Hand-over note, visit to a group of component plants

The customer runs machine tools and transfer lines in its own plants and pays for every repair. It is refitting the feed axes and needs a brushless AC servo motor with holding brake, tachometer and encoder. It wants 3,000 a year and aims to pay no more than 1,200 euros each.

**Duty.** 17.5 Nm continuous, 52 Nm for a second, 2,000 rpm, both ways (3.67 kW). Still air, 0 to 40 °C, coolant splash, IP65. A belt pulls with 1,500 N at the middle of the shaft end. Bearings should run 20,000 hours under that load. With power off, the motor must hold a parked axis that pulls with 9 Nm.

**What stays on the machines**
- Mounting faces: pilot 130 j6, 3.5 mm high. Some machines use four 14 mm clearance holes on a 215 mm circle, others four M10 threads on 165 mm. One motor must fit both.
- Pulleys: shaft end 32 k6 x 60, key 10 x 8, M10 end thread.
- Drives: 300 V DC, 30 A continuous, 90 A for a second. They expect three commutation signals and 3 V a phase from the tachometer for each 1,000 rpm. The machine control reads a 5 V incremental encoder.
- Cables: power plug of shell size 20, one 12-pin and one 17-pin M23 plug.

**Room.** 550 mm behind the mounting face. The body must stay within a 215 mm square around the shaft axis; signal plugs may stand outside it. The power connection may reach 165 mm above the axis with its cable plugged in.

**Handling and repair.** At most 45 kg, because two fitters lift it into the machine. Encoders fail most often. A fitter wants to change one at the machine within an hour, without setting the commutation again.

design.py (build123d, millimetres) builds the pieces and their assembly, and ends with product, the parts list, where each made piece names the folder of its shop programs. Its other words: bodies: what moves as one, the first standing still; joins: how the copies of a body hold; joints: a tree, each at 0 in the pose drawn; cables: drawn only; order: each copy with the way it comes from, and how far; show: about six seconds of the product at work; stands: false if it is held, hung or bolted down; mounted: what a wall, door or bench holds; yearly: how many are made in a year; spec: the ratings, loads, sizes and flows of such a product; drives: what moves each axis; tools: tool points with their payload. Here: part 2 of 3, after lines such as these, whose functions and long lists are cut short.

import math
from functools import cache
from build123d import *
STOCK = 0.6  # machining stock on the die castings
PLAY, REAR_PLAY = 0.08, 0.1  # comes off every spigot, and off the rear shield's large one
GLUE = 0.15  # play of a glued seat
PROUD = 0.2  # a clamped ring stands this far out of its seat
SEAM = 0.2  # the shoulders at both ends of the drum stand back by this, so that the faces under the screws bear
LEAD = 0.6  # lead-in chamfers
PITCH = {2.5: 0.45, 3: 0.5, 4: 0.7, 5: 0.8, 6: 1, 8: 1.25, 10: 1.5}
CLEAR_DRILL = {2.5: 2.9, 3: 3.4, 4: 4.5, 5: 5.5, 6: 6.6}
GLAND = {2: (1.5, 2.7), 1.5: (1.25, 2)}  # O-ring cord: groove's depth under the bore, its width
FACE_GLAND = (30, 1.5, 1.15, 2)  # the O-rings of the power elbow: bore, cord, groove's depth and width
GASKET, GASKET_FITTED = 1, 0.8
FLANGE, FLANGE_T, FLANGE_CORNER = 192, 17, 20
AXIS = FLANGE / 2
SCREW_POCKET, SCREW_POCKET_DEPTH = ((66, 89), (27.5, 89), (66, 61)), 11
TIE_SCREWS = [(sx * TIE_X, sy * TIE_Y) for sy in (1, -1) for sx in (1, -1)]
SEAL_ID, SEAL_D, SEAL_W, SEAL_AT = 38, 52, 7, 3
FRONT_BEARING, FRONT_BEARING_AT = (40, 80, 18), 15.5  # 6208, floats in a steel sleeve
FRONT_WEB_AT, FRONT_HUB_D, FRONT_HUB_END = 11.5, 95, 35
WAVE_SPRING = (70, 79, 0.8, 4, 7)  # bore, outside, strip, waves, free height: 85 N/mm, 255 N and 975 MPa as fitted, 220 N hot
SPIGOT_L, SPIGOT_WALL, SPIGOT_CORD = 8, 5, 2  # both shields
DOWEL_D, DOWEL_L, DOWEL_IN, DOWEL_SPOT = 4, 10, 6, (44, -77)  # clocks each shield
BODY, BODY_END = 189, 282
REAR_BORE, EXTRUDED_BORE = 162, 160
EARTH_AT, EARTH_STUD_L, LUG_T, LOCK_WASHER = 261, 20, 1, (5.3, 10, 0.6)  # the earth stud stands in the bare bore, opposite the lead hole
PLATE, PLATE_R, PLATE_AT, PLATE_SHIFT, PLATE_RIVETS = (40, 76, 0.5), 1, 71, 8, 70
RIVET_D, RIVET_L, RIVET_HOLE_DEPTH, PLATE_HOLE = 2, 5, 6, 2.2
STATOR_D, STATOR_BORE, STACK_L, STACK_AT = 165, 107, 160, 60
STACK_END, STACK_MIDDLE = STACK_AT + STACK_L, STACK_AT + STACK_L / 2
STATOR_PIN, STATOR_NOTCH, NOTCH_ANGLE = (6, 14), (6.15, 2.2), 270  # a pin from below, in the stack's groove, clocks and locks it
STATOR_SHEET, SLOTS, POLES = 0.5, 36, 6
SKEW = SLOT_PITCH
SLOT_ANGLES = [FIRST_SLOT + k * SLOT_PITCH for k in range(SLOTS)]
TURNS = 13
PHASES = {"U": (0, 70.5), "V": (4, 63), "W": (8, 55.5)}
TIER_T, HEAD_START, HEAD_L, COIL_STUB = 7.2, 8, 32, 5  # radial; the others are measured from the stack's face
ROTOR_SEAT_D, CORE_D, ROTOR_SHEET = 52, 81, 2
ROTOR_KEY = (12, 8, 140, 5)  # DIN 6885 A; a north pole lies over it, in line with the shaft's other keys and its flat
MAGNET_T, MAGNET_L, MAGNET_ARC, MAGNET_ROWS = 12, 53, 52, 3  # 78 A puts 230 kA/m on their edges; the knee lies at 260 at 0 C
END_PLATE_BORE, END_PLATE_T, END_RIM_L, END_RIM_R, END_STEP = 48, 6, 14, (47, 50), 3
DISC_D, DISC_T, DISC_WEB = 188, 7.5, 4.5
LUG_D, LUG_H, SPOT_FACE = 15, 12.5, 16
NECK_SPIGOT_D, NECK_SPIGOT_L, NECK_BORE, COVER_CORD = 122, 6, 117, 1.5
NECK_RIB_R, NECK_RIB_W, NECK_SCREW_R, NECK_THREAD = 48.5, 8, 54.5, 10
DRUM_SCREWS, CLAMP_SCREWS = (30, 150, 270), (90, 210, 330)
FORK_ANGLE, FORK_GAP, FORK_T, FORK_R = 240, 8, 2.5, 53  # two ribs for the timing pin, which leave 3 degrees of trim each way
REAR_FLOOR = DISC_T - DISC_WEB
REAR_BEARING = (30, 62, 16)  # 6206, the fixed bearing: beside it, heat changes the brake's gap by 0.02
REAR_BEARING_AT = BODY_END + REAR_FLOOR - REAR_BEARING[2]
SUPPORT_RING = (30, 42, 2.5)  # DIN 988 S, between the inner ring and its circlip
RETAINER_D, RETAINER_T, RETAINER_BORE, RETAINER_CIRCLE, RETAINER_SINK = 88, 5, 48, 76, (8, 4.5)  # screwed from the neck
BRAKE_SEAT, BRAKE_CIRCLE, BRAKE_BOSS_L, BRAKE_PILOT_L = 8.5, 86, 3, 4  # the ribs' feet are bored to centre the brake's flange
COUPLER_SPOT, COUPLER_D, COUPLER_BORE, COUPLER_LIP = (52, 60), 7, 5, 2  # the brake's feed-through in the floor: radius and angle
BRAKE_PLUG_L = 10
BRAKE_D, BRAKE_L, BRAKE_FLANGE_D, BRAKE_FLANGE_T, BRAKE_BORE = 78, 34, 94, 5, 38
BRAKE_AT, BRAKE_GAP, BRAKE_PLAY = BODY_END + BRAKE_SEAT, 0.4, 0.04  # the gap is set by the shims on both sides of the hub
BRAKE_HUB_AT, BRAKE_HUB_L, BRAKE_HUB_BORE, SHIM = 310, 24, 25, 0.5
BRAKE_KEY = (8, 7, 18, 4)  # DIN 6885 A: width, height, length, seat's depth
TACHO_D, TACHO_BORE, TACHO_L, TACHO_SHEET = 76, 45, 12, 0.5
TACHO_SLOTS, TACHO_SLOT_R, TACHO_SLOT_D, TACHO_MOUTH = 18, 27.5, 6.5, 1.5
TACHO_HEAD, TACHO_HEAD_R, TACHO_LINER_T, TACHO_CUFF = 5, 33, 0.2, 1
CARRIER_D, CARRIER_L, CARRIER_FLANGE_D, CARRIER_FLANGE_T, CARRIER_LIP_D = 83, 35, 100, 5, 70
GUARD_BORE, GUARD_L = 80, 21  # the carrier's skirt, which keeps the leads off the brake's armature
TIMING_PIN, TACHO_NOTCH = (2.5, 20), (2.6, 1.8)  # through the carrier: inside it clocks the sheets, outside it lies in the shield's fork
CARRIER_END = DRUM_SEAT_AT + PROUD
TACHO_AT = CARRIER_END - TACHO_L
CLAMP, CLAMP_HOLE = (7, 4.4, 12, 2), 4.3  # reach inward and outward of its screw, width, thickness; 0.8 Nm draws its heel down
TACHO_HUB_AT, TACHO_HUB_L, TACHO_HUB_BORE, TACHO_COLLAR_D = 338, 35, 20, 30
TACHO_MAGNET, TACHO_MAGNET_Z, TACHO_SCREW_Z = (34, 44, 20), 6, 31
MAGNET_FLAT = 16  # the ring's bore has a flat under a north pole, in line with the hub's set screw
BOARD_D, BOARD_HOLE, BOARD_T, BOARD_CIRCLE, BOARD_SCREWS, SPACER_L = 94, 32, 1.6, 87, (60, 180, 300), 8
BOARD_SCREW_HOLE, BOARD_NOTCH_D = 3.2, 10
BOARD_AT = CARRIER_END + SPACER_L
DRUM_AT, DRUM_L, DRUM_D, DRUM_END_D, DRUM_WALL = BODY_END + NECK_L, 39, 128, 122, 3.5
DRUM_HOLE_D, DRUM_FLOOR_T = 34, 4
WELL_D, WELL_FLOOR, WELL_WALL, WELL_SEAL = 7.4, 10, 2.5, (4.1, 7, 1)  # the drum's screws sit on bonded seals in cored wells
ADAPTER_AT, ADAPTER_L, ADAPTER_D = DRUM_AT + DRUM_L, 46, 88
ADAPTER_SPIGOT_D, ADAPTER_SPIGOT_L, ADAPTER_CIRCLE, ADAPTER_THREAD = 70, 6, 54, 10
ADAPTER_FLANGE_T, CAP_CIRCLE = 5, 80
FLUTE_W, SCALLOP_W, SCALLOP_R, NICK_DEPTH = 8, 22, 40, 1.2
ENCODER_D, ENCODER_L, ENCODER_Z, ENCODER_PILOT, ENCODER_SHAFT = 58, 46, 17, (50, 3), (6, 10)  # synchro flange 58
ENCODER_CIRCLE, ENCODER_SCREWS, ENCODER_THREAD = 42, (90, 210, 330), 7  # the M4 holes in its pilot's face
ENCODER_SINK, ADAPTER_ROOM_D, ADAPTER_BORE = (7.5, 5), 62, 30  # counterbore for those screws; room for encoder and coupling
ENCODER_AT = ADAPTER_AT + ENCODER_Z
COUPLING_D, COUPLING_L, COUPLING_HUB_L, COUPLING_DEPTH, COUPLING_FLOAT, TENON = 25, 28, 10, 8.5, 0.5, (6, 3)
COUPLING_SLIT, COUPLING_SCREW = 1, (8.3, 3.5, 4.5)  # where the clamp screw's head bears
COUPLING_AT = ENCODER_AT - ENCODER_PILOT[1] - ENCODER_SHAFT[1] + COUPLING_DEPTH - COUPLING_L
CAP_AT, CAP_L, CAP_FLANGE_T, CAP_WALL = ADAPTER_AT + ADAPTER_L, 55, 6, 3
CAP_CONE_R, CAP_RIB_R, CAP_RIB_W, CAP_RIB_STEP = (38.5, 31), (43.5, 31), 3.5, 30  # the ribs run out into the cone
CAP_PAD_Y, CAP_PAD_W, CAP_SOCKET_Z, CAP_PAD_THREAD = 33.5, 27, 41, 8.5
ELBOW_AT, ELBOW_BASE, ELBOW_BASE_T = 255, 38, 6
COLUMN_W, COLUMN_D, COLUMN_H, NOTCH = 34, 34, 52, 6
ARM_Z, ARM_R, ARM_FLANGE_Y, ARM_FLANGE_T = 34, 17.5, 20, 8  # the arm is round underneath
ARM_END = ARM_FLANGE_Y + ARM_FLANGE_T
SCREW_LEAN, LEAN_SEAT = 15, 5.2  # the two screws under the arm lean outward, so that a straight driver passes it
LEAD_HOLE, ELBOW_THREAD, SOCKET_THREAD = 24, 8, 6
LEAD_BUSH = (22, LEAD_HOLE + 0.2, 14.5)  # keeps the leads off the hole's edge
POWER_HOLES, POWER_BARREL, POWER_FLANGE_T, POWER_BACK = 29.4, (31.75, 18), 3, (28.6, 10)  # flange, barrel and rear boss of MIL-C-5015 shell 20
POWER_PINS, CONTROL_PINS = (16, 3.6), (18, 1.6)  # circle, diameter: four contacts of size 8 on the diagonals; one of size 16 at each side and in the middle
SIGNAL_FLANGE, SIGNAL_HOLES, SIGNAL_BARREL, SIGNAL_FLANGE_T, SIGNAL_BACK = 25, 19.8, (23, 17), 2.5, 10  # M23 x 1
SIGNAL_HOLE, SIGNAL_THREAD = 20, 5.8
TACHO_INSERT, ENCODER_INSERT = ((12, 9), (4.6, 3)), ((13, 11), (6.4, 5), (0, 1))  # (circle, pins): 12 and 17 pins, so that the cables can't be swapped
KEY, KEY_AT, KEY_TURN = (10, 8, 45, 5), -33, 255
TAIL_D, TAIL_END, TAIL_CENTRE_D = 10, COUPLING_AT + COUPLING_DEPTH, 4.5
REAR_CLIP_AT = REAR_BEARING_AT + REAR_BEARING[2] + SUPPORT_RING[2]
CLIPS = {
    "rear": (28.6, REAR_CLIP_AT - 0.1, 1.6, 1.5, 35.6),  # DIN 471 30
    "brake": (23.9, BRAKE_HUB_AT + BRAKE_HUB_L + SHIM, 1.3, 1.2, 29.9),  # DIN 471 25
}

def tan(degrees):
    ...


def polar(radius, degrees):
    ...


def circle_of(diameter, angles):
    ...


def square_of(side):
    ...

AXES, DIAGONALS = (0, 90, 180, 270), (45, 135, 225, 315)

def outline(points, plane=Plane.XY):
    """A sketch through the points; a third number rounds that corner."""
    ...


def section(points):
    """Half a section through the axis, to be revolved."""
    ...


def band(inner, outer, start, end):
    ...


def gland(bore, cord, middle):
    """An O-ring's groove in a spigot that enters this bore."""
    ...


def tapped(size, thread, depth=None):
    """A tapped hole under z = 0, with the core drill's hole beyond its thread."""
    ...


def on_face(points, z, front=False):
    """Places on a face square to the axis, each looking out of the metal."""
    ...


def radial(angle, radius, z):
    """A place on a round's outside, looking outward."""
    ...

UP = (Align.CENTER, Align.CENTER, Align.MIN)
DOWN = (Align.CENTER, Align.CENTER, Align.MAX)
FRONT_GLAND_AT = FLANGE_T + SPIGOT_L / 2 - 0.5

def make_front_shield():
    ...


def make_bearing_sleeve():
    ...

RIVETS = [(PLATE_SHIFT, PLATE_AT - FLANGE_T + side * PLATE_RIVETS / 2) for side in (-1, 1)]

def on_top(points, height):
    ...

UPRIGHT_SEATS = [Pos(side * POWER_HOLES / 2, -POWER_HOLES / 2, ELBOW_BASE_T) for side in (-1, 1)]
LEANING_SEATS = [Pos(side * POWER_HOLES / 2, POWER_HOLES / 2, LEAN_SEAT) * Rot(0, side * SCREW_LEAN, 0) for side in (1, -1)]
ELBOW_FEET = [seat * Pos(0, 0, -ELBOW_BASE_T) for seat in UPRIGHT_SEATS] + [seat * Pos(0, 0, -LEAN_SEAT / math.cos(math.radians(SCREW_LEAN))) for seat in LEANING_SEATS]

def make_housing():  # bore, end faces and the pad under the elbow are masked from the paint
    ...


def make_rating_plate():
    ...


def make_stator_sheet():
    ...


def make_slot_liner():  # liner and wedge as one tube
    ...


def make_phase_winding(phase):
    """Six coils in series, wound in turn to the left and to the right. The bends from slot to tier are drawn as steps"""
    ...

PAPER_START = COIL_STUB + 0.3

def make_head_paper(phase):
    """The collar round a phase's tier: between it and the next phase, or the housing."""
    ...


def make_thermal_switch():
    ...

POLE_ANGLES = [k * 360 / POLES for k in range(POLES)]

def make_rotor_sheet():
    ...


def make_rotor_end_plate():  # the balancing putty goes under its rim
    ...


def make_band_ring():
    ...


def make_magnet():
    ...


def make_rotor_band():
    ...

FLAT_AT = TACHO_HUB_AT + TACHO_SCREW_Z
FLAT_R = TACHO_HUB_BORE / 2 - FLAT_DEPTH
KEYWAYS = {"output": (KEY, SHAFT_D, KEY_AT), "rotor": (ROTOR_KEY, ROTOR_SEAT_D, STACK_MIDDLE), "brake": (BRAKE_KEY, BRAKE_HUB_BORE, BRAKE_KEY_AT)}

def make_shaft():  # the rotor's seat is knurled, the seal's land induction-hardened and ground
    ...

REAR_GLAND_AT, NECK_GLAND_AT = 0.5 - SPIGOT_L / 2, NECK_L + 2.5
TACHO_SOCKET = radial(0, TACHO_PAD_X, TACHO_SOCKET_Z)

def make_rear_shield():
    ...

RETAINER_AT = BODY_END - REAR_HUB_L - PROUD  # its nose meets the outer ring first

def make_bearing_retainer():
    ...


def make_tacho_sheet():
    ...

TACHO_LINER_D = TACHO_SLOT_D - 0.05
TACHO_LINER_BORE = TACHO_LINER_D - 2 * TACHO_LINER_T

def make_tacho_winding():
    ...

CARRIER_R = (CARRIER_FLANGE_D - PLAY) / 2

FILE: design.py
CARRIER_FLANGE_Z, TIMING_Z = CARRIER_L - CARRIER_FLANGE_T, CARRIER_L - CARRIER_FLANGE_T / 2
CARRIER_OUTSIDE = [
    (CARRIER_D / 2 - LEAD / 2, 0), (CARRIER_D / 2, LEAD / 2), (CARRIER_D / 2, CARRIER_FLANGE_Z), (CARRIER_R - LEAD, CARRIER_FLANGE_Z), (CARRIER_R, CARRIER_FLANGE_Z + LEAD), (CARRIER_R, CARRIER_L)]
CARRIER_INSIDE = [(TACHO_D / 2 + LEAD, CARRIER_L), (TACHO_D / 2, CARRIER_L - LEAD), (TACHO_D / 2, CARRIER_L - TACHO_L), (CARRIER_LIP_D / 2, CARRIER_L - TACHO_L), (CARRIER_LIP_D / 2, GUARD_L)]
CARRIER_GUARD = [(GUARD_BORE / 2 + LEAD / 2, 0), (GUARD_BORE / 2, LEAD / 2), (GUARD_BORE / 2, GUARD_L)]


def make_tacho_carrier():
    with BuildPart() as carrier:
        revolve(section(CARRIER_OUTSIDE + CARRIER_INSIDE + CARRIER_GUARD[::-1]), Axis.Z)
        with Locations(radial(FORK_ANGLE, 0, TIMING_Z)):
            Cylinder(TIMING_PIN[0] / 2, CARRIER_FLANGE_D, align=UP, mode=Mode.SUBTRACT)
        with Locations(*circle_of(BOARD_CIRCLE, BOARD_SCREWS)):
            Hole(3 / 2)
    return carrier.part


def clamp_outline():
    inward, outward, width, _ = CLAMP
    return [(-inward, -width / 2, 1.5), (outward, -width / 2, 4.4), (outward, width / 2, 4.4), (-inward, width / 2, 1.5)]


def make_tacho_clamp():
    with BuildPart() as clamp:
        extrude(outline(clamp_outline()), CLAMP[3])
        Hole(CLAMP_HOLE / 2)
    return clamp.part


TACHO_SEAT_R = (TACHO_MAGNET[0] - GLUE) / 2
TACHO_MAGNET_END = TACHO_MAGNET_Z + TACHO_MAGNET[2]
TACHO_HUB_OUTSIDE = [
    (TACHO_COLLAR_D / 2 - LEAD, TACHO_HUB_L), (TACHO_COLLAR_D / 2, TACHO_HUB_L - LEAD), (TACHO_COLLAR_D / 2, TACHO_MAGNET_END), (TACHO_SEAT_R - LEAD, TACHO_MAGNET_END),
    (TACHO_SEAT_R, TACHO_MAGNET_END - LEAD), (TACHO_SEAT_R, TACHO_MAGNET_Z), (TACHO_SEAT_R + 2, TACHO_MAGNET_Z), (TACHO_SEAT_R + 2, 0)]


def make_tacho_hub():
    bore = TACHO_HUB_BORE / 2
    with BuildPart() as hub:
        revolve(section([*TACHO_HUB_OUTSIDE, (bore + LEAD, 0), (bore, LEAD), (bore, TACHO_HUB_L)]), Axis.Z)
        with Locations(radial(0, 0, TACHO_SCREW_Z)):
            Cylinder(4 / 2, TACHO_COLLAR_D, align=UP, mode=Mode.SUBTRACT)
        with Locations((MAGNET_FLAT - GLUE / 2, 0, TACHO_MAGNET_Z)):
            Box(TACHO_COLLAR_D, TACHO_COLLAR_D, TACHO_HUB_L, align=(Align.MIN, Align.CENTER, Align.MIN), mode=Mode.SUBTRACT)
    return hub.part


def make_tacho_magnet():
    bore, outside, length = TACHO_MAGNET
    with BuildPart() as ring:
        with BuildSketch():
            Circle(outside / 2)
            with BuildSketch(mode=Mode.SUBTRACT):
                Circle(bore / 2)
                with Locations((MAGNET_FLAT, 0)):
                    Rectangle(bore, bore, align=(Align.MIN, Align.CENTER), mode=Mode.SUBTRACT)
        extrude(amount=length)
    return ring.part


BOARD_NOTCH_ANGLES = (0, 270)  # the leads pass here


def make_hall_board():
    with BuildPart() as board:
        with BuildSketch():
            Circle(BOARD_D / 2)
            Circle(BOARD_HOLE / 2, mode=Mode.SUBTRACT)
            with Locations(*circle_of(BOARD_D, BOARD_NOTCH_ANGLES)):
                Circle(BOARD_NOTCH_D / 2, mode=Mode.SUBTRACT)
            with Locations(*circle_of(BOARD_CIRCLE, BOARD_SCREWS)):
                Circle(BOARD_SCREW_HOLE / 2, mode=Mode.SUBTRACT)
        extrude(amount=BOARD_T)
    return board.part


# ---------------------------------------------------------------- tacho housing, adapter, cap
DRUM_RECESS = DRUM_L - ADAPTER_SPIGOT_L
DRUM_FLOOR = DRUM_RECESS - DRUM_FLOOR_T
DRUM_RELIEF = NECK_SPIGOT_L + PROUD + 0.4  # the bosses clear the tachometer's carrier
DRUM_MOUTH = [
    (NECK_SPIGOT_D / 2 + LEAD, 0), (NECK_SPIGOT_D / 2, 2 * LEAD), (NECK_SPIGOT_D / 2, NECK_SPIGOT_L),
    (CARRIER_FLANGE_D / 2 + 1, NECK_SPIGOT_L), (CARRIER_FLANGE_D / 2, DRUM_RELIEF)]
DRUM_SEAT = [(ADAPTER_SPIGOT_D / 2 + LEAD, DRUM_L), (ADAPTER_SPIGOT_D / 2, DRUM_L - 2 * LEAD), (ADAPTER_SPIGOT_D / 2, DRUM_RECESS)]


@cache
def well_boss():
    start, radius = NECK_SPIGOT_L - STOCK, WELL_D / 2 + WELL_WALL - 0.5
    with BuildPart() as boss:
        with BuildSketch(Plane.XY.offset(start)):
            SlotCenterPoint((DRUM_D / 2, 0), (NECK_SCREW_R, 0), 2 * radius)
        extrude(amount=DRUM_L - 2 - start, taper=-2)
        Cone(DRUM_D / 2 - 1.5, DRUM_END_D / 2 - 1.5, DRUM_L, align=UP, mode=Mode.INTERSECT)
    return boss.part


@cache
def tacho_housing_casting():
    front, rear, seat, end = DRUM_D / 2, DRUM_END_D / 2, ADAPTER_SPIGOT_D / 2, DRUM_L + STOCK
    with BuildPart() as casting:
        revolve(section([
            (NECK_SPIGOT_D / 2 - STOCK, -STOCK), (front, -STOCK), (rear, end, 1.5), (seat - STOCK, end), (seat - STOCK - 0.3, DRUM_RECESS + STOCK),
            (DRUM_HOLE_D / 2, DRUM_RECESS + STOCK), (DRUM_HOLE_D / 2 + 0.3, DRUM_FLOOR), (seat + DRUM_WALL, DRUM_FLOOR, 2),
            (seat + DRUM_WALL + 0.5, DRUM_L - DRUM_WALL, 1.5), (rear - DRUM_WALL + 0.3, DRUM_L - DRUM_WALL, 1.5)]), Axis.Z)
        for angle in DRUM_SCREWS:
            add(well_boss().rotate(Axis.Z, angle))
        with Locations(*on_face(circle_of(2 * NECK_SCREW_R, DRUM_SCREWS), WELL_FLOOR + STOCK)):
            Cone(WELL_D / 2 + 0.05, WELL_D / 2 + 0.8, DRUM_L - WELL_FLOOR, align=UP, mode=Mode.SUBTRACT)
    return casting.part


def make_tacho_housing():
    with BuildPart() as drum:
        add(tacho_housing_casting())
        revolve(section([(0, -2), (DRUM_D, -2), (DRUM_D, 0), *DRUM_MOUTH, (0, DRUM_RELIEF)]), Axis.Z, mode=Mode.SUBTRACT)
        revolve(section([(0, DRUM_L + 2), (DRUM_D, DRUM_L + 2), (DRUM_D, DRUM_L), *DRUM_SEAT, (0, DRUM_RECESS)]), Axis.Z, mode=Mode.SUBTRACT)
        with Locations(*on_face(circle_of(2 * NECK_SCREW_R, DRUM_SCREWS), DRUM_L)):
            CounterBoreHole(CLEAR_DRILL[4] / 2, WELL_D / 2, DRUM_L - WELL_FLOOR)
        with Locations(*circle_of(ADAPTER_CIRCLE, DIAGONALS)):
            Hole(CLEAR_DRILL[4] / 2)
    return drum.part


ADAPTER_SPIGOT_R = (ADAPTER_SPIGOT_D - PLAY) / 2
ADAPTER_END = ADAPTER_L + CAP_FLANGE_T - 0.5
ADAPTER_GLANDS = (-2.5, ADAPTER_L + 2.5)
FLUTE_END = ADAPTER_L - ADAPTER_FLANGE_T
ADAPTER_FRONT = [(ADAPTER_SPIGOT_R - LEAD, -ADAPTER_SPIGOT_L), (ADAPTER_SPIGOT_R, LEAD - ADAPTER_SPIGOT_L), (ADAPTER_SPIGOT_R, SEAM), (ADAPTER_D / 2 - LEAD, SEAM), (ADAPTER_D / 2, SEAM + LEAD)]
ADAPTER_REAR = [(ADAPTER_SPIGOT_R - LEAD, ADAPTER_END), (ADAPTER_SPIGOT_R, ADAPTER_END - LEAD), (ADAPTER_SPIGOT_R, ADAPTER_L), (ADAPTER_D / 2 - LEAD, ADAPTER_L), (ADAPTER_D / 2, ADAPTER_L - LEAD)]
ENCODER_FACE, ENCODER_STEP = ENCODER_Z - ENCODER_PILOT[1], ENCODER_Z - 0.5  # it seats on its pilot's face
ADAPTER_INSIDE = [
    (ADAPTER_ROOM_D / 2, ADAPTER_END), (ADAPTER_ROOM_D / 2, ENCODER_STEP), (ENCODER_PILOT[0] / 2 + LEAD, ENCODER_STEP), (ENCODER_PILOT[0] / 2, ENCODER_STEP - LEAD),
    (ENCODER_PILOT[0] / 2, ENCODER_FACE), (ADAPTER_BORE / 2, ENCODER_FACE), (ADAPTER_BORE / 2, -ADAPTER_SPIGOT_L)]
NICK_R = ADAPTER_D / 2 - NICK_DEPTH + FLUTE_W / 2


def make_encoder_adapter():
    with BuildPart() as adapter:
        revolve(section(ADAPTER_FRONT + ADAPTER_REAR[::-1] + ADAPTER_INSIDE), Axis.Z)
        for middle in ADAPTER_GLANDS:
            revolve(section(gland(ADAPTER_SPIGOT_D, COVER_CORD, middle)), Axis.Z, mode=Mode.SUBTRACT)
        with BuildSketch():  # scallops with a flute for each of the cap's screws, and a nick on each side
            with PolarLocations(SCALLOP_R + FLUTE_W, 4, start_angle=45):
                RectangleRounded(2 * FLUTE_W, SCALLOP_W, FLUTE_W / 2)
            with PolarLocations(CAP_CIRCLE / 2, 4, start_angle=45):
                Circle(FLUTE_W / 2)
            with PolarLocations(NICK_R, 2):
                Circle(FLUTE_W / 2)
        extrude(amount=FLUTE_END, mode=Mode.SUBTRACT)
        with Locations(*circle_of(CAP_CIRCLE, DIAGONALS)):
            Hole(CLEAR_DRILL[3] / 2)
        with Locations(*on_face(circle_of(ADAPTER_CIRCLE, DIAGONALS), -ADAPTER_SPIGOT_L, front=True)):
            add(tapped(4, ADAPTER_THREAD), mode=Mode.SUBTRACT)
        with Locations(*on_face(circle_of(ENCODER_CIRCLE, ENCODER_SCREWS), -ADAPTER_SPIGOT_L, front=True)):
            CounterBoreHole(CLEAR_DRILL[4] / 2, ENCODER_SINK[0] / 2, ENCODER_SINK[1])
    return adapter.part


CAP_MOUTH = [(ADAPTER_SPIGOT_D / 2 + LEAD, 0), (ADAPTER_SPIGOT_D / 2, 2 * LEAD), (ADAPTER_SPIGOT_D / 2, CAP_FLANGE_T)]
CAP_SOCKET = radial(90, CAP_PAD_Y, CAP_SOCKET_Z)
CAP_PAD_START = CAP_SOCKET_Z - CAP_PAD_W / 2


@cache
def encoder_cap_room():
    seat, floor = ADAPTER_SPIGOT_D / 2 - STOCK, CAP_L - CAP_WALL
    with BuildPart() as room:
        revolve(section([(0, -STOCK), (seat, -STOCK), (seat - 0.2, CAP_FLANGE_T + 1), (CAP_CONE_R[1] - CAP_WALL + 0.6, floor, 2), (0, floor)]), Axis.Z)
        with BuildSketch(Plane.XY.offset(CAP_FLANGE_T + 10)):
            with Locations((0, CAP_PAD_Y - 5)):
                RectangleRounded(CAP_PAD_W - 5, 20, 2, align=(Align.CENTER, Align.MAX))
        extrude(amount=floor - CAP_FLANGE_T - 10, taper=1)
        extrude(outline([(CAP_PAD_Y - 4.6, CAP_PAD_START - 4), (CAP_PAD_Y - 5.6, CAP_L), (ADAPTER_D, CAP_L), (ADAPTER_D, CAP_PAD_START - 5)], Plane.YZ), ADAPTER_D, both=True, mode=Mode.SUBTRACT)
    return room.part


@cache
def encoder_cap_casting():
    (wide, narrow), (high, low) = CAP_CONE_R, CAP_RIB_R
    with BuildPart() as rib:
        for z, tip in ((CAP_FLANGE_T - 1, high + 0.3), (CAP_L - 1, low)):
            with BuildSketch(Plane.XY.offset(z)):
                Polygon((tip - 8, -CAP_RIB_W / 2 - 2), (tip, -CAP_RIB_W / 2), (tip, CAP_RIB_W / 2), (tip - 8, CAP_RIB_W / 2 + 2), align=None)
        loft()
    with BuildPart() as casting:
        revolve(section([(0, -STOCK), (ADAPTER_D / 2, -STOCK), (ADAPTER_D / 2 - 0.2, CAP_FLANGE_T), (wide, CAP_FLANGE_T, 1), (narrow, CAP_L, 2), (0, CAP_L)]), Axis.Z)
        for angle in range(0, 360, CAP_RIB_STEP):
            if angle != 90:
                add(rib.part.rotate(Axis.Z, angle))
        with BuildSketch(Plane.XY.offset(CAP_FLANGE_T)):  # the socket's pad
            with Locations((0, CAP_PAD_Y + STOCK + 0.8)):
                Rectangle(CAP_PAD_W + 1.8, 20, align=(Align.CENTER, Align.MAX))
        extrude(amount=CAP_L - CAP_FLANGE_T, taper=1)
        add(encoder_cap_room(), mode=Mode.SUBTRACT)
    return casting.part


def make_encoder_cap():
    with BuildPart() as cap:
        add(encoder_cap_casting())
        revolve(section([(0, -2), (ADAPTER_D, -2), (ADAPTER_D, 0), *CAP_MOUTH, (0, CAP_FLANGE_T)]), Axis.Z, mode=Mode.SUBTRACT)
        with Locations(*circle_of(CAP_CIRCLE, DIAGONALS)):
            Cylinder(3 / 2, 2 * CAP_FLANGE_T + 2, mode=Mode.SUBTRACT)
        with BuildSketch(Plane(CAP_SOCKET)):
            with Locations((CAP_PAD_W / 2, 0)):
                RectangleRounded(2 * CAP_PAD_W, CAP_PAD_W + 1, 3, align=(Align.MAX, Align.CENTER))
        extrude(amount=10, mode=Mode.SUBTRACT)
        with Locations(CAP_SOCKET):
            Cylinder(SIGNAL_HOLE / 2, 10, align=DOWN, mode=Mode.SUBTRACT)
            with Locations(*square_of(SIGNAL_HOLES)):
                add(tapped(2.5, CAP_PAD_THREAD), mode=Mode.SUBTRACT)
    return cap.part


# ---------------------------------------------------------------- power elbow: Z up, Y to the rear, drawn sideways from its die
ELBOW_SOCKET = Pos(0, ARM_END, ARM_Z) * Rot(-90, 0, 0)


@cache
def elbow_cores():
    """The upright and the level core, which meet in the elbow's knee."""
    top, wide, boss, end = COLUMN_H - 4, LEAD_HOLE / 2 + 0.7, POWER_BACK[0] / 2, 6 - ARM_END
    with BuildPart() as level:
        room = section([(0, STOCK), (boss + 0.6, STOCK), (boss - 0.3, end, 2), (0, end)])
        revolve(room.moved(ELBOW_SOCKET), Axis((0, 0, ARM_Z), (0, 1, 0)))
    with BuildPart() as upright:
        revolve(section([(0, -STOCK), (wide, -STOCK), (wide - 1.3, top, 2), (0, top)]), Axis.Z)
        add(level.part, mode=Mode.SUBTRACT)
    return upright.part, level.part


@cache
def power_elbow_body():
    half, deep, side = COLUMN_W / 2, COLUMN_D / 2, ELBOW_BASE / 2
    with BuildPart() as notch:  # room for a screw's head at a corner of the column
        extrude(outline([(half - NOTCH, deep - NOTCH, 2.5), (side + 1, deep - NOTCH - 0.3), (side + 1, side + 1), (half - NOTCH - 0.5, side + 1)], Plane.XY.offset(1)), COLUMN_H)
    with BuildPart() as body:
        knee = [(-deep, 1), (ARM_FLANGE_Y + 2, 1), (ARM_FLANGE_Y + 2, COLUMN_H), (-deep, COLUMN_H - 0.5, 2.5)]
        extrude(outline(knee, Plane.YZ), half, taper=1)
        fillet(body.edges().group_by(Axis.X)[-1].filter_by(GeomType.LINE).sort_by(Axis.Z)[-1], 1.5)
        add(mirror(notch.part, Plane.XZ, mode=Mode.PRIVATE), mode=Mode.SUBTRACT)
        with BuildPart(mode=Mode.SUBTRACT):  # under the round arm, with room for a screw
            room = [(0, deep), (half - NOTCH - 0.3, deep - 0.4), (half - NOTCH, deep - NOTCH, 2.5), (side + 1, deep - NOTCH - 0.4), (side + 1, ARM_END), (0, ARM_END)]
            extrude(outline(room), ARM_Z)
            with Locations(ELBOW_SOCKET):
                Cylinder(ARM_R, 2 * ELBOW_BASE, mode=Mode.SUBTRACT)
        with BuildPart():  # the base
            extrude(outline([(0, -side), (side, -side + 0.3, 3), (side, side - 0.3, 3), (0, side)], Plane.XY.offset(-1)), ELBOW_BASE_T + 2)
            extrude(outline([(0, -STOCK), (side + 1, -STOCK), (side + 1, ELBOW_BASE_T - 0.09), (0, ELBOW_BASE_T + 0.14)], Plane.XZ), side + 1, both=True, mode=Mode.INTERSECT)
            slope = [(x, LEAN_SEAT + (POWER_HOLES / 2 - x) * tan(SCREW_LEAN)) for x in (half - NOTCH + 0.2, side + 1)]
            extrude(outline([*slope, (side + 1, ELBOW_BASE_T + 1), (slope[0][0], ELBOW_BASE_T + 1)], Plane.XZ.offset(NOTCH - deep - 0.2)), 2 * NOTCH, dir=(0, 1, 0), mode=Mode.SUBTRACT)
        with BuildPart() as flange:  # for the socket
            extrude(outline([(ARM_FLANGE_Y, ARM_Z - side), (ARM_END + 2, ARM_Z - side), (ARM_END + 2, ARM_Z + side), (ARM_FLANGE_Y, ARM_Z + side)], Plane.YZ), side, taper=1)
            fillet(flange.edges().group_by(Axis.X)[-1].filter_by(Axis.Y), 3)
        split(bisect_by=Plane(ELBOW_SOCKET).offset(STOCK), keep=Keep.BOTTOM)
        mirror(about=Plane.YZ)
    return body.part


FACE_RING_R = (FACE_GLAND[0] + FACE_GLAND[1]) / 2


def make_power_elbow():  # both flanges are masked from the paint and bear metal on metal, which earths the elbow from both ends
    *_, depth, width = FACE_GLAND
    with BuildPart() as elbow:
        add(power_elbow_body())
        add(elbow_cores(), mode=Mode.SUBTRACT)
        Box(2 * ELBOW_BASE, 2 * ELBOW_BASE, 2, align=DOWN, mode=Mode.SUBTRACT)
        revolve(section(band(FACE_RING_R - width / 2, FACE_RING_R + width / 2, -1, depth)), Axis.Z, mode=Mode.SUBTRACT)
        with Locations(*ELBOW_FEET):
            Cylinder(CLEAR_DRILL[3] / 2, 2 * ELBOW_BASE_T + 2, mode=Mode.SUBTRACT)
        with Locations(ELBOW_SOCKET):
            Box(2 * ELBOW_BASE, 2 * ELBOW_BASE, 2, align=UP, mode=Mode.SUBTRACT)
            Cylinder(FACE_RING_R + width / 2, depth, align=DOWN, mode=Mode.SUBTRACT)
            with Locations(*square_of(POWER_HOLES)):
                add(tapped(3, SOCKET_THREAD), mode=Mode.SUBTRACT)
    return elbow.part


# ---------------------------------------------------------------- bought pieces
CAP_SCREW = {3: (5.5, 2.5), 4: (7, 3), 5: (8.5, 4), 6: (10, 5)}  # head, key
PAN_HEAD = {2.5: (5, 2.1), 3: (5.6, 2.4)}


def shank(size, length):
    edge = min(0.12 * size, 0.6)
    return [(size / 2, 0), (size / 2, edge - length), (size / 2 - edge, -length), (0, -length)]


def make_cap_screw(size, length):
    head, key = CAP_SCREW[size]
    with BuildPart() as screw:
        revolve(section([(0, size), (head * 0.45, size), (head / 2, size * 0.9), (head / 2, 0), *shank(size, length)]), Axis.Z)
        with BuildSketch(Plane.XY.offset(size)):
            RegularPolygon(key / 2, 6, major_radius=False)
        extrude(amount=-0.55 * size, mode=Mode.SUBTRACT)
    return screw.part


def make_pan_screw(size, length):
    head, high = PAN_HEAD[size]
    with BuildPart() as screw:
        revolve(section([(0, high), (head * 0.29, high), (head / 2, high * 0.45), (head / 2, 0), *shank(size, length)]), Axis.Z)
        with Locations((0, 0, high)), PolarLocations(0, 2, angular_range=180):
            Box(size, size / 5, high * 0.6, align=DOWN, mode=Mode.SUBTRACT)
    return screw.part


def make_set_screw(size, length):
    with BuildPart() as screw:
        revolve(section([(0, 0), *shank(size, length)]), Axis.Z)
        with BuildSketch():
            RegularPolygon(size / 4, 6, major_radius=False)
        extrude(amount=-0.39 * length, mode=Mode.SUBTRACT)
    return screw.part


def make_nut():
    with BuildPart() as nut:
        with BuildSketch():
            RegularPolygon(4, 6, major_radius=False)
            Circle(2.5, mode=Mode.SUBTRACT)
        extrude(amount=4.7)
    return nut.part


def make_pin(diameter, start, end):
    with BuildPart() as pin:
        revolve(section(band(0, diameter / 2, start, end)), Axis.Z)
        chamfer(pin.edges().filter_by(GeomType.CIRCLE), diameter / 10)
    return pin.part


def make_ring(bore, outside, length):
    with BuildPart() as ring:
        revolve(section(band(bore / 2, outside / 2, 0, length)), Axis.Z)
    return ring.part


def make_brake_coupler():  # its contacts, key and latches are drawn as a plain bore with two grooves
    bore, neck, end = COUPLER_BORE / 2, COUPLER_D / 2, DISC_WEB + COUPLER_LIP
    catch = [(bore, 0), (bore, 1), (bore + 0.4, 1), (bore + 0.4, 2), (bore, 2)]
    inside = [(r, end - z) for r, z in catch] + [(r, z - COUPLER_LIP) for r, z in catch[::-1]]
    with BuildPart() as coupler:
        revolve(section([(neck + 1, -COUPLER_LIP), (neck + 1, 0), (neck, 0), (neck, DISC_WEB), (neck + 0.5, DISC_WEB), (neck - 0.2, end), *inside]), Axis.Z)
    return coupler.part


def make_brake_plug():
    nose, length = COUPLER_BORE / 2 - 0.03, DISC_WEB / 2 + COUPLER_LIP
    with BuildPart() as plug:
        revolve(section([
            (0, BRAKE_PLUG_L), (COUPLER_D / 2, BRAKE_PLUG_L, 1), (COUPLER_D / 2, 0), (nose, 0), (nose, -1), (nose + 0.4, -1), (nose, -2), (nose, -length), (0, -length)]), Axis.Z)
    return plug.part


def make_drive_rivet():
    with BuildPart() as rivet:
        revolve(section([(0, 1.2), (0.9, 1.1), (1.75, 0.3), (1.75, 0), *shank(RIVET_D, RIVET_L)]), Axis.Z)
    return rivet.part


def make_key(width, height, length, _):
    with BuildPart() as key:
        with BuildSketch():
            SlotOverall(length, width)
        extrude(amount=height)
    return key.part


def make_circlip(name):  # without its lugs
    groove, _, _, thickness, outside = CLIPS[name]
    with BuildPart() as clip:
        revolve(section(band(groove / 2, outside / 2, 0, thickness)).rotate(Axis.Z, 10), Axis.Z, 340)
    return clip.part


def o_ring_bore(bore, cord):
    return bore - 2 * GLAND[cord][0]


def make_torus(bore, cord):
    with BuildPart() as ring:
        Torus((bore + cord) / 2, cord / 2)
    return ring.part


def make_o_ring(bore, cord):
    return make_torus(o_ring_bore(bore, cord), cord)


def make_bearing_ring(sizes, outer):
    bore, outside, width = sizes
    land, shoulder = bore / 2 + (outside - bore) * 0.14, outside / 2 - (outside - bore) * 0.13
    with BuildPart() as ring:
        with BuildSketch(Plane.XZ):
            if outer:  # with balls, cage and both seals as one solid
                add(outline([(land + 0.05, 0.5), (shoulder, 0.5), (shoulder, 0), (outside / 2, 0, 1), (outside / 2, width, 1), (shoulder, width), (shoulder, width - 0.5), (land + 0.05, width - 0.5)]))
            else:
                add(outline([(bore / 2, 0, 1), (land, 0), (land, width), (bore / 2, width, 1)]))
            with Locations(((bore + outside) / 4, width / 2)):  # the balls' track
                Circle((outside - bore) * 0.15 + (0 if outer else 0.04), mode=Mode.ADD if outer else Mode.SUBTRACT)
        revolve(axis=Axis.Z)
    return ring.part


def make_shaft_seal():
    lip, case = SEAL_ID / 2, SEAL_D / 2
    with BuildPart() as seal:
        revolve(section([
            (case, 0, 0.5), (case, SEAL_W), (case - 1.5, SEAL_W), (case - 1.5, 1.8), (lip + 2.2, 1.8), (lip + 2.2, SEAL_W - 1), (lip + 0.8, SEAL_W - 1), (lip - 0.2, SEAL_W - 2),
            (lip + 0.9, 2.5), (lip + 0.9, 0.6), (lip + 3, 0.6), (lip + 3.5, 0)]), Axis.Z)
    return seal.part


WAVE_ROOM = FRONT_BEARING_AT - FRONT_WEB_AT


def make_wave_spring():
    """Drawn 0.2 into what it presses on at each side."""
    bore, outside, thickness, waves, _ = WAVE_SPRING
    steps = 8 * waves
    with BuildPart() as spring:
        cuts = []
        for k in range(steps):
            z = -0.2 + (WAVE_ROOM + 0.4 - thickness) * (1 - math.cos(2 * math.pi * waves * k / steps)) / 2
            cuts.append(section(band(bore / 2, outside / 2, z, z + thickness)).face().rotate(Axis.Z, k * 360 / steps))
        loft(cuts, ruled=True)
    return spring.part

def make_brake_body():
    pilot = (BRAKE_FLANGE_D - BRAKE_PLAY) / 2
    with BuildPart() as body:
        revolve(section([
            (BRAKE_BORE / 2, 0), (pilot - LEAD, 0), (pilot, LEAD), (pilot, BRAKE_FLANGE_T), (BRAKE_D / 2, BRAKE_FLANGE_T), (BRAKE_D / 2, BRAKE_L), (BRAKE_D / 2 - 4, BRAKE_L),
            (BRAKE_D / 2 - 4, BRAKE_L - 1), (BRAKE_BORE / 2 + 7, BRAKE_L - 1), (BRAKE_BORE / 2 + 7, BRAKE_L), (BRAKE_BORE / 2, BRAKE_L)]), Axis.Z)
        with Locations(*circle_of(BRAKE_CIRCLE, DIAGONALS)):
            Hole(CLEAR_DRILL[4] / 2)
    return body.part


def make_brake_armature():
    """Armature plate, flat spring and hub, riveted together."""
    face, hub = BRAKE_AT + BRAKE_L + BRAKE_GAP - BRAKE_HUB_AT, BRAKE_BORE / 2 - 1
    width, height, _, depth = BRAKE_KEY
    with BuildPart() as armature:
        revolve(section([
            (BRAKE_HUB_BORE / 2, 0), (hub, 0), (hub, face), (BRAKE_D / 2, face), (BRAKE_D / 2, face + 5), (BRAKE_D / 2 - 6, face + 5), (BRAKE_D / 2 - 6, face + 5.6),
            (BRAKE_D / 2 - 4, face + 5.6), (BRAKE_D / 2 - 4, BRAKE_HUB_L), (BRAKE_HUB_BORE / 2, BRAKE_HUB_L)]), Axis.Z)
        Box(BRAKE_HUB_BORE / 2 - depth + height + 0.3, width + 0.02, BRAKE_HUB_L, align=(Align.MIN, Align.CENTER, Align.MIN), mode=Mode.SUBTRACT)
    return armature.part


def make_encoder_body():
    pilot, high = ENCODER_PILOT
    r, shaft = ENCODER_D / 2, ENCODER_SHAFT[0] / 2 + 0.05
    with BuildPart() as body:
        revolve(section([
            (shaft, -high), (pilot / 2 - 0.02, -high), (pilot / 2 - 0.02, 0), (r, 0), (r, 3), (r - 3.5, 3), (r - 3.5, 6), (r, 6), (r, ENCODER_L, 2), (0, ENCODER_L), (0, 15.05), (shaft, 15.05)]), Axis.Z)
        with Locations(*on_face(circle_of(ENCODER_CIRCLE, ENCODER_SCREWS), -high, front=True)):
            add(tapped(4, ENCODER_THREAD), mode=Mode.SUBTRACT)
    return body.part


CLAMP_SEAT = Pos(COUPLING_SCREW) * Rot(-90, 0, 0)
COUPLING_DISC_T = COUPLING_L - 2 * COUPLING_HUB_L - COUPLING_FLOAT


def make_coupling_hub(bore):
    width, height = TENON
    with BuildPart() as hub:
        Cylinder(COUPLING_D / 2, COUPLING_HUB_L + height, align=UP)
        side = [(COUPLING_D, COUPLING_HUB_L), (width / 2, COUPLING_HUB_L), (width / 2, COUPLING_HUB_L + height - LEAD), (width / 2 - LEAD, COUPLING_HUB_L + height), (COUPLING_D, COUPLING_HUB_L + height)]
        for way in (1, -1):
            extrude(section([(way * x, z) for x, z in side]), COUPLING_D, both=True, mode=Mode.SUBTRACT)
        Cylinder(bore / 2, COUPLING_DEPTH, align=UP, mode=Mode.SUBTRACT)
        Box(COUPLING_D, COUPLING_SLIT, COUPLING_DEPTH, align=(Align.MIN, Align.CENTER, Align.MIN), mode=Mode.SUBTRACT)
        with Locations(CLAMP_SEAT):
            Cylinder(3, COUPLING_D, align=UP, mode=Mode.SUBTRACT)
            Cylinder(CLEAR_DRILL[3] / 2, COUPLING_SCREW[1], align=DOWN, mode=Mode.SUBTRACT)
            Cylinder(3 / 2, COUPLING_D, align=DOWN, mode=Mode.SUBTRACT)
    return hub.part


def make_coupling_disc():
    width, height = TENON
    with BuildPart() as disc:
        Cylinder(COUPLING_D / 2, COUPLING_DISC_T, align=UP)
        Box(width, 2 * COUPLING_D, height + 0.1, align=UP, mode=Mode.SUBTRACT)
        with Locations((0, 0, COUPLING_DISC_T)):
            Box(2 * COUPLING_D, width, height + 0.1, align=DOWN, mode=Mode.SUBTRACT)
    return disc.part


def flange_sketch(side, spacing, hole, bore):
    with BuildSketch() as flange:
        RectangleRounded(side, side, (side - spacing) / 3)
        with Locations(*square_of(spacing)):
            Circle(hole / 2, mode=Mode.SUBTRACT)
        Circle(bore / 2, mode=Mode.SUBTRACT)
    return flange.sketch


def make_gasket(side, spacing, hole, bore):
    with BuildPart() as gasket:
        extrude(flange_sketch(side, spacing, hole, bore), GASKET)
    return gasket.part


def make_power_socket():
    (barrel, length), back, depth = POWER_BARREL, POWER_BACK[0] / 2, POWER_BACK[1]
    top = POWER_FLANGE_T + length
    with BuildPart() as socket:
        extrude(flange_sketch(ELBOW_BASE, POWER_HOLES, 3.2, back), POWER_FLANGE_T)
        revolve(section([
            (0, -depth), (back - LEAD, -depth), (back, LEAD - depth), (back, 1), (barrel / 2 - 1, 1), (barrel / 2 - 1, 6), (barrel / 2, 7), (barrel / 2, top - 1), (barrel / 2 - 1, top),
            (barrel / 2 - 2.5, top), (barrel / 2 - 2.5, 5), (0, 5)]), Axis.Z)
        with Locations(*on_face(circle_of(POWER_PINS[0], DIAGONALS), 5)):
            Cylinder(POWER_PINS[1] / 2, length - 5, align=UP)
        with Locations(*on_face([(0, 0), *circle_of(CONTROL_PINS[0], (0, 180))], 5)):
            Cylinder(CONTROL_PINS[1] / 2, length - 5, align=UP)
        with Locations((0, -barrel / 2 + 2.5, 5)):  # key
            Box(2, 3, length - 3, align=UP)
    return socket.part


def make_signal_socket(insert):
    (barrel, length), back = SIGNAL_BARREL, SIGNAL_HOLE / 2 - 0.5
    top, r = SIGNAL_FLANGE_T + length, barrel / 2
    with BuildPart() as socket:
        extrude(flange_sketch(SIGNAL_FLANGE, SIGNAL_HOLES, 2.7, back), SIGNAL_FLANGE_T)
        revolve(section([
            (0, -SIGNAL_BACK), (back, -SIGNAL_BACK), (back, 1), (r - 0.2, 1), (r - 0.2, 5.5), (r - 1, 5.5), (r - 1, 7), (r, 8), (r, top - 3), (r - 1, top - 2), (r - 1, top),
            (r - 2.3, top), (r - 2.3, 7), (0, 7)]), Axis.Z)
        with Locations(*on_face([p for circle, pins in insert for p in circle_of(circle, [k * 360 / pins for k in range(pins)])], 7)):
            Cylinder(0.5, 7, align=UP)
        with Locations((2.3 - r, 0, 7)):  # key
            Box(2, 2, length - 7, align=UP)
        with Locations((0, 0, top)), PolarLocations(r - 1, 8):  # teeth against turning
            Box(4, 2, 1.2, align=DOWN, mode=Mode.SUBTRACT)
    return socket.part


LUG_SAG = 0.16  # the soft eye beds into the bore's curve


def make_earth_lug():
    with BuildPart() as lug:
        with BuildSketch():
            Circle(5)
            Rectangle(5, 9, align=(Align.CENTER, Align.MIN))
            Circle(2.65, mode=Mode.SUBTRACT)
        extrude(amount=LUG_T + LUG_SAG)
        with Locations(Pos(0, 8, 3) * Rot(-75, 0, 0)):
            Cylinder(2.7, 8, align=UP)
        with Locations(Pos(0, 0, REAR_BORE / 2) * Rot(0, 90, 0)):
            Cylinder(REAR_BORE / 2, 12, mode=Mode.INTERSECT)
    return lug.part


# ---------------------------------------------------------------- places in the motor
def at(station, turn=0):
    return Plane((0, station, AXIS), x_dir=(-1, 0, 0), z_dir=(0, 1, 0)).location * Rot(0, 0, turn)


def around(station, points, front=False):
    return [at(station) * place for place in on_face(points, 0, front)]


def on_flange(place, spacing, height):
    return [place * Pos(x, y, height) for x, y in square_of(spacing)]


FLIP = Rot(180, 0, 0)
WASHER_T = 1.6
STATOR_SHEETS, ROTOR_SHEETS, TACHO_SHEETS = round(STACK_L / STATOR_SHEET), round(STACK_L / ROTOR_SHEET), round(TACHO_L / TACHO_SHEET)
ELBOW = Pos(0, ELBOW_AT, AXIS + BODY / 2)
POWER_SEAT, TACHO_SEAT, ENCODER_SEAT = ELBOW * ELBOW_SOCKET, at(BODY_END) * TACHO_SOCKET, at(CAP_AT) * CAP_SOCKET
ON_GASKET, SQUEEZED = Pos(0, 0, GASKET_FITTED), Pos(0, 0, (GASKET_FITTED - GASKET) / 2)
EARTH_SEAT = at(EARTH_AT) * radial(270, REAR_BORE / 2, 0) * FLIP
COUPLER = at(BODY_END + REAR_FLOOR) * Pos(polar(*COUPLER_SPOT))
COUPLING_ENDS = (at(COUPLING_AT), at(COUPLING_AT + COUPLING_L, 90) * FLIP)
HEAD_AT, HEAD_R = STACK_END + HEAD_L, {phase: inner + TIER_T / 2 for phase, (_, inner) in PHASES.items()}
HEAD_ENDS = (at(STACK_AT - PAPER_START) * FLIP, at(STACK_END + PAPER_START))
SWITCH_ANGLE = 235


def in_keyway(name):
    (*_, depth), diameter, station = KEYWAYS[name]
    return at(0, KEY_TURN) * radial(0, diameter / 2 - depth, station)


if __name__ == "__main__":
    stator_sheet, rotor_sheet, tacho_sheet, liner, magnet = make_stator_sheet(), make_rotor_sheet(), make_tacho_sheet(), make_slot_liner(), make_magnet()
    end_plate, band_ring, clamp, brake_plug = make_rotor_end_plate(), make_band_ring(), make_tacho_clamp(), make_brake_plug()
    elbow_o_ring, signal_gasket = make_torus(*FACE_GLAND[:2]), make_gasket(SIGNAL_FLANGE, SIGNAL_HOLES, 2.7, SIGNAL_HOLE)
    adapter_o_ring, dowel = make_o_ring(ADAPTER_SPIGOT_D, COVER_CORD), make_pin(DOWEL_D, 0, DOWEL_L)
    washer, spacer, rivet = make_ring(6.4, 12, WASHER_T), make_ring(3.2, 5, SPACER_L), make_drive_rivet()
    m6x20, m6x25, m4x25, m4x20, m4x12, m4x10 = (make_cap_screw(*size) for size in ((6, 20), (6, 25), (4, 25), (4, 20), (4, 12), (4, 10)))
    m3x14, m3x10, pan3x12, pan3x8, pan25x8 = make_cap_screw(3, 14), make_cap_screw(3, 10), make_pan_screw(3, 12), make_pan_screw(3, 8), make_pan_screw(2.5, 8)
    shim, well_seal, tacho_liner = make_ring(BRAKE_HUB_BORE, 35, SHIM), make_ring(*WELL_SEAL), make_ring(TACHO_LINER_BORE, TACHO_LINER_D, TACHO_L + 2 * TACHO_CUFF)
    head_sleeve, outer_separator, inner_separator = (make_head_paper(phase) for phase in PHASES)
    assembly = Compound(children=[
        at(FLANGE_T) * make_housing(),  # Housing-1
        at(0) * make_front_shield(),  # Front shield-1
        at(BODY_END) * make_rear_shield(),  # Rear shield-1
        at(DRUM_AT) * make_tacho_housing(),  # Tacho housing-1
        at(ADAPTER_AT) * make_encoder_adapter(),  # Encoder adapter-1
        at(CAP_AT) * make_encoder_cap(),  # Encoder cap-1
        ELBOW * make_power_elbow(),  # Power elbow-1
        Pos(-PLATE_SHIFT, PLATE_AT, AXIS + BODY / 2) * make_rating_plate(),  # Rating plate-1
        *[at(FLANGE_T) * place * rivet for place in on_top(RIVETS, BODY / 2 + PLATE[2])],  # Drive rivet
        *[place * washer for place in around(SCREW_POCKET_DEPTH, TIE_SCREWS, True) + around(BODY_END + LUG_H, TIE_SCREWS)],  # Washer
        *[place * m6x20 for place in around(SCREW_POCKET_DEPTH - WASHER_T, TIE_SCREWS, True)],  # Front screw
        *[place * m6x25 for place in around(BODY_END + LUG_H + WASHER_T, TIE_SCREWS)],  # Rear screw
        *[place * dowel for place in around(FLANGE_T + DOWEL_IN, [DOWEL_SPOT], True) + around(BODY_END - DOWEL_IN, [DOWEL_SPOT])],  # Dowel
        at(FRONT_GLAND_AT) * make_o_ring(STATOR_D, SPIGOT_CORD),  # Front O-ring-1
        at(BODY_END + REAR_GLAND_AT) * make_o_ring(REAR_BORE, SPIGOT_CORD),  # Rear O-ring-1
        at(BODY_END + NECK_GLAND_AT) * make_o_ring(NECK_SPIGOT_D, COVER_CORD),  # Neck O-ring-1
        *[at(ADAPTER_AT + z) * adapter_o_ring for z in ADAPTER_GLANDS],  # Adapter O-ring
        *[at(STACK_AT + k * STATOR_SHEET, SKEW * ((k + 0.5) / STATOR_SHEETS - 0.5)) * stator_sheet for k in range(STATOR_SHEETS)],  # Stator sheet
        at(STACK_MIDDLE) * radial(NOTCH_ANGLE, BODY / 2 - STATOR_PIN[1], 0) * make_pin(STATOR_PIN[0], 0, STATOR_PIN[1]),  # Stator pin-1
        *[at(STACK_AT, angle) * liner for angle in SLOT_ANGLES],  # Slot liner
        at(STACK_AT, SLOT_ANGLES[PHASES["U"][0]]) * make_phase_winding("U"),  # Winding U-1
        at(STACK_AT, SLOT_ANGLES[PHASES["V"][0]]) * make_phase_winding("V"),  # Winding V-1
        at(STACK_AT, SLOT_ANGLES[PHASES["W"][0]]) * make_phase_winding("W"),  # Winding W-1
        *[place * head_sleeve for place in HEAD_ENDS],  # Head sleeve
        *[place * outer_separator for place in HEAD_ENDS],  # Outer phase separator
        *[place * inner_separator for place in HEAD_ENDS],  # Inner phase separator
        at(HEAD_AT, SWITCH_ANGLE) * Pos(HEAD_R["V"], 0) * make_thermal_switch(),  # Thermal switch-1
        at(0, KEY_TURN) * make_shaft(),  # Shaft-1
        in_keyway("output") * make_key(*KEY),  # Output key-1
        in_keyway("rotor") * make_key(*ROTOR_KEY),  # Rotor key-1
        *[at(STACK_AT + k * ROTOR_SHEET, KEY_TURN) * rotor_sheet for k in range(ROTOR_SHEETS)],  # Rotor sheet
        *[place * end_plate for place in (at(STACK_AT) * FLIP, at(STACK_END))],  # Rotor end plate
        *[at(STACK_AT + (row + 0.5) * STACK_L / MAGNET_ROWS, KEY_TURN + angle) * magnet for row in range(MAGNET_ROWS) for angle in POLE_ANGLES],  # Magnet
        at(STACK_AT) * make_rotor_band(),  # Rotor band-1
        *[place * band_ring for place in (at(STACK_AT - END_RIM_L) * FLIP, at(STACK_END + END_RIM_L))],  # Band ring
        at(SEAL_AT) * make_shaft_seal(),  # Shaft seal-1
        at(FRONT_BEARING_AT) * make_bearing_ring(FRONT_BEARING, True),  # Front bearing outer-1
        at(FRONT_BEARING_AT) * make_bearing_ring(FRONT_BEARING, False),  # Front bearing inner-1
        at(FRONT_WEB_AT) * make_bearing_sleeve(),  # Bearing sleeve-1
        at(FRONT_WEB_AT) * make_wave_spring(),  # Wave spring-1
        at(REAR_BEARING_AT) * make_bearing_ring(REAR_BEARING, True),  # Rear bearing outer-1
        at(REAR_BEARING_AT) * make_bearing_ring(REAR_BEARING, False),  # Rear bearing inner-1
        at(REAR_CLIP_AT) * FLIP * make_ring(*SUPPORT_RING),  # Support ring-1
        at(REAR_CLIP_AT) * make_circlip("rear"),  # Rear circlip-1
        at(RETAINER_AT) * FLIP * make_bearing_retainer(),  # Bearing retainer-1
        *[place * m4x25 for place in around(BRAKE_AT - RETAINER_SINK[1], circle_of(RETAINER_CIRCLE, AXES))],  # Retainer screw
        at(EARTH_AT) * radial(270, BODY / 2 - 1.5, 0) * make_set_screw(5, EARTH_STUD_L),  # Earth stud-1
        EARTH_SEAT * make_earth_lug(),  # Earth lug-1
        EARTH_SEAT * Pos(0, 0, LUG_SAG + LUG_T) * make_ring(*LOCK_WASHER),  # Earth washer-1
        EARTH_SEAT * Pos(0, 0, LUG_SAG + LUG_T + LOCK_WASHER[2]) * make_nut(),  # Earth nut-1
        COUPLER * make_brake_coupler(),  # Brake coupler-1
        *[COUPLER * place * brake_plug for place in (FLIP * Pos(0, 0, COUPLER_LIP), Pos(0, 0, DISC_WEB + COUPLER_LIP))],  # Brake plug
        at(BRAKE_AT) * make_brake_body(),  # Brake body-1
        at(BRAKE_HUB_AT, KEY_TURN) * make_brake_armature(),  # Brake armature-1
        *[place * m4x12 for place in around(BRAKE_AT + BRAKE_FLANGE_T, circle_of(BRAKE_CIRCLE, DIAGONALS))],  # Brake screw
        *[at(station) * shim for station in (BRAKE_HUB_AT - SHIM, BRAKE_HUB_AT + BRAKE_HUB_L)],  # Brake shim
        in_keyway("brake") * make_key(*BRAKE_KEY),  # Brake key-1
        at(CLIPS["brake"][1]) * make_circlip("brake"),  # Brake circlip-1
        at(CARRIER_END - CARRIER_L) * make_tacho_carrier(),  # Tacho carrier-1
        *[at(TACHO_AT + k * TACHO_SHEET) * tacho_sheet for k in range(TACHO_SHEETS)],  # Tacho sheet
        at(CARRIER_END - CARRIER_L) * radial(FORK_ANGLE, TACHO_D / 2 - TACHO_NOTCH[1] + 0.3, TIMING_Z) * make_pin(TIMING_PIN[0], 0, TIMING_PIN[1]),  # Timing pin-1
        *[at(TACHO_AT - TACHO_CUFF, k * 360 / TACHO_SLOTS) * Pos(TACHO_SLOT_R, 0) * tacho_liner for k in range(TACHO_SLOTS)],  # Tacho liner
        at(TACHO_AT) * make_tacho_winding(),  # Tacho winding-1
        *[at(CARRIER_END, angle) * Pos(NECK_SCREW_R, 0) * clamp for angle in CLAMP_SCREWS],  # Tacho clamp
        *[place * m4x10 for place in around(CARRIER_END + CLAMP[3], circle_of(2 * NECK_SCREW_R, CLAMP_SCREWS))],  # Clamp screw
        at(TACHO_HUB_AT, KEY_TURN) * make_tacho_hub(),  # Tacho hub-1
        at(TACHO_HUB_AT + TACHO_MAGNET_Z, KEY_TURN) * make_tacho_magnet(),  # Tacho magnet-1
        at(0, KEY_TURN) * radial(0, FLAT_R + 6, FLAT_AT) * make_set_screw(4, 6),  # Hub set screw-1
        at(BOARD_AT) * make_hall_board(),  # Hall board-1
        *[place * spacer for place in around(CARRIER_END, circle_of(BOARD_CIRCLE, BOARD_SCREWS))],  # Board spacer
        *[place * m3x14 for place in around(BOARD_AT + BOARD_T, circle_of(BOARD_CIRCLE, BOARD_SCREWS))],  # Board screw
        *[place * well_seal for place in around(DRUM_AT + WELL_FLOOR, circle_of(2 * NECK_SCREW_R, DRUM_SCREWS))],  # Bonded seal
        *[place * m4x12 for place in around(DRUM_AT + WELL_FLOOR + WELL_SEAL[2], circle_of(2 * NECK_SCREW_R, DRUM_SCREWS))],  # Drum screw
        *[place * m4x12 for place in around(DRUM_AT + DRUM_FLOOR, circle_of(ADAPTER_CIRCLE, DIAGONALS), True)],  # Adapter screw
        *[place * m3x10 for place in around(ADAPTER_AT + FLUTE_END, circle_of(CAP_CIRCLE, DIAGONALS), True)],  # Cap screw
        COUPLING_ENDS[0] * make_coupling_hub(TAIL_D),  # Motor coupling hub-1
        at(COUPLING_AT + COUPLING_HUB_L) * make_coupling_disc(),  # Coupling disc-1
        COUPLING_ENDS[1] * make_coupling_hub(ENCODER_SHAFT[0]),  # Encoder coupling hub-1
        *[place * CLAMP_SEAT * m3x10 for place in COUPLING_ENDS],  # Coupling screw
        at(ENCODER_AT) * make_encoder_body(),  # Encoder body-1
        at(ENCODER_AT) * make_pin(ENCODER_SHAFT[0], -ENCODER_PILOT[1] - ENCODER_SHAFT[1], 15),  # Encoder shaft-1
        *[place * m4x20 for place in around(ADAPTER_AT - ADAPTER_SPIGOT_L + ENCODER_SINK[1], circle_of(ENCODER_CIRCLE, ENCODER_SCREWS), True)],  # Encoder screw
        ELBOW * FLIP * make_ring(*LEAD_BUSH),  # Lead bush-1
        *[place * Pos(0, 0, FACE_GLAND[2] / 2) * elbow_o_ring for place in (ELBOW, POWER_SEAT * FLIP)],  # Elbow O-ring
        *[ELBOW * seat * pan3x12 for seat in UPRIGHT_SEATS + LEANING_SEATS],  # Elbow screw
        POWER_SEAT * make_power_socket(),  # Power socket-1
        *[place * pan3x8 for place in on_flange(POWER_SEAT, POWER_HOLES, POWER_FLANGE_T)],  # Power socket screw
        *[place * SQUEEZED * signal_gasket for place in (TACHO_SEAT, ENCODER_SEAT)],  # Signal gasket
        TACHO_SEAT * ON_GASKET * make_signal_socket(TACHO_INSERT),  # Tacho socket-1
        ENCODER_SEAT * ON_GASKET * make_signal_socket(ENCODER_INSERT),  # Encoder socket-1
        *[place * pan25x8 for seat in (TACHO_SEAT, ENCODER_SEAT) for place in on_flange(seat * ON_GASKET, SIGNAL_HOLES, SIGNAL_FLANGE_T)],  # Signal socket screw
    ])


# ---------------------------------------------------------------- product
def copies(name, count):
    return [f"{name}-{k + 1}" for k in range(count)]


def made(folder, material, finish):
    return {"folder": folder, "material": material, "finish": finish}


def bought(name, material, finish, **more):
    return {"bought": name, "material": material, "finish": finish, **more}


def screw(name, finish="blackened steel"):
    return {"bought": name, "finish": finish}


def put(names, way=None, travel=None, **more):
    step = {"put": [names] if isinstance(names, str) else names, **more}
    return {**step, "from": way, "travel": travel} if way else step


def outward(angle):
    x, y = polar(1, angle)
    return [-x, 0, y]


def point(x, y, station, way=None):
    """A cable's point, from a piece's own x and y."""
    return ["frame", [-x, station, AXIS + y], *([[-way[0], way[2], way[1]]] if way else [])]


def cable(diameter, colour, *through):
    return {"d": diameter, "finish": f"{colour} plastic", "through": list(through)}


FRONT, REAR, TOP = [0, -1, 0], [0, 1, 0], [0, 0, 1]
BLACK = "#26252a paint"
STATOR, CORE, TACHO = copies("Stator sheet", STATOR_SHEETS), copies("Rotor sheet", ROTOR_SHEETS), copies("Tacho sheet", TACHO_SHEETS)
LINERS, MAGNETS = copies("Slot liner", SLOTS), copies("Magnet", POLES * MAGNET_ROWS)
FRONT_BALLS, REAR_BALLS = "deep-groove ball bearing 6208-2RS C3 40x80x18", "deep-groove ball bearing 6206-2RS 30x62x16"
BRAKE = "permanent-magnet holding brake 14 Nm, 24 V DC 0.75 A"
ENCODER = "incremental encoder, synchro flange 58, 5 V 0.12 A, A B Z with complements"
WIRE = f"phase winding of enamelled copper wire, class F, 5 x 1.2 in parallel, 26.3 A, {TURNS * SLOTS // 6} turns, laced and varnished"
PAPERS = {"U": "Head sleeve", "V": "Outer phase separator", "W": "Inner phase separator"}
TACHO_LINERS = copies("Tacho liner", TACHO_SLOTS)
CLAMP_THREAD = {"male": False, "d": 3, "pitch": PITCH[3], "from": [COUPLING_SCREW[0], -COUPLING_SLIT / 2, COUPLING_SCREW[2]], "to": [COUPLING_SCREW[0], -9, COUPLING_SCREW[2]]}
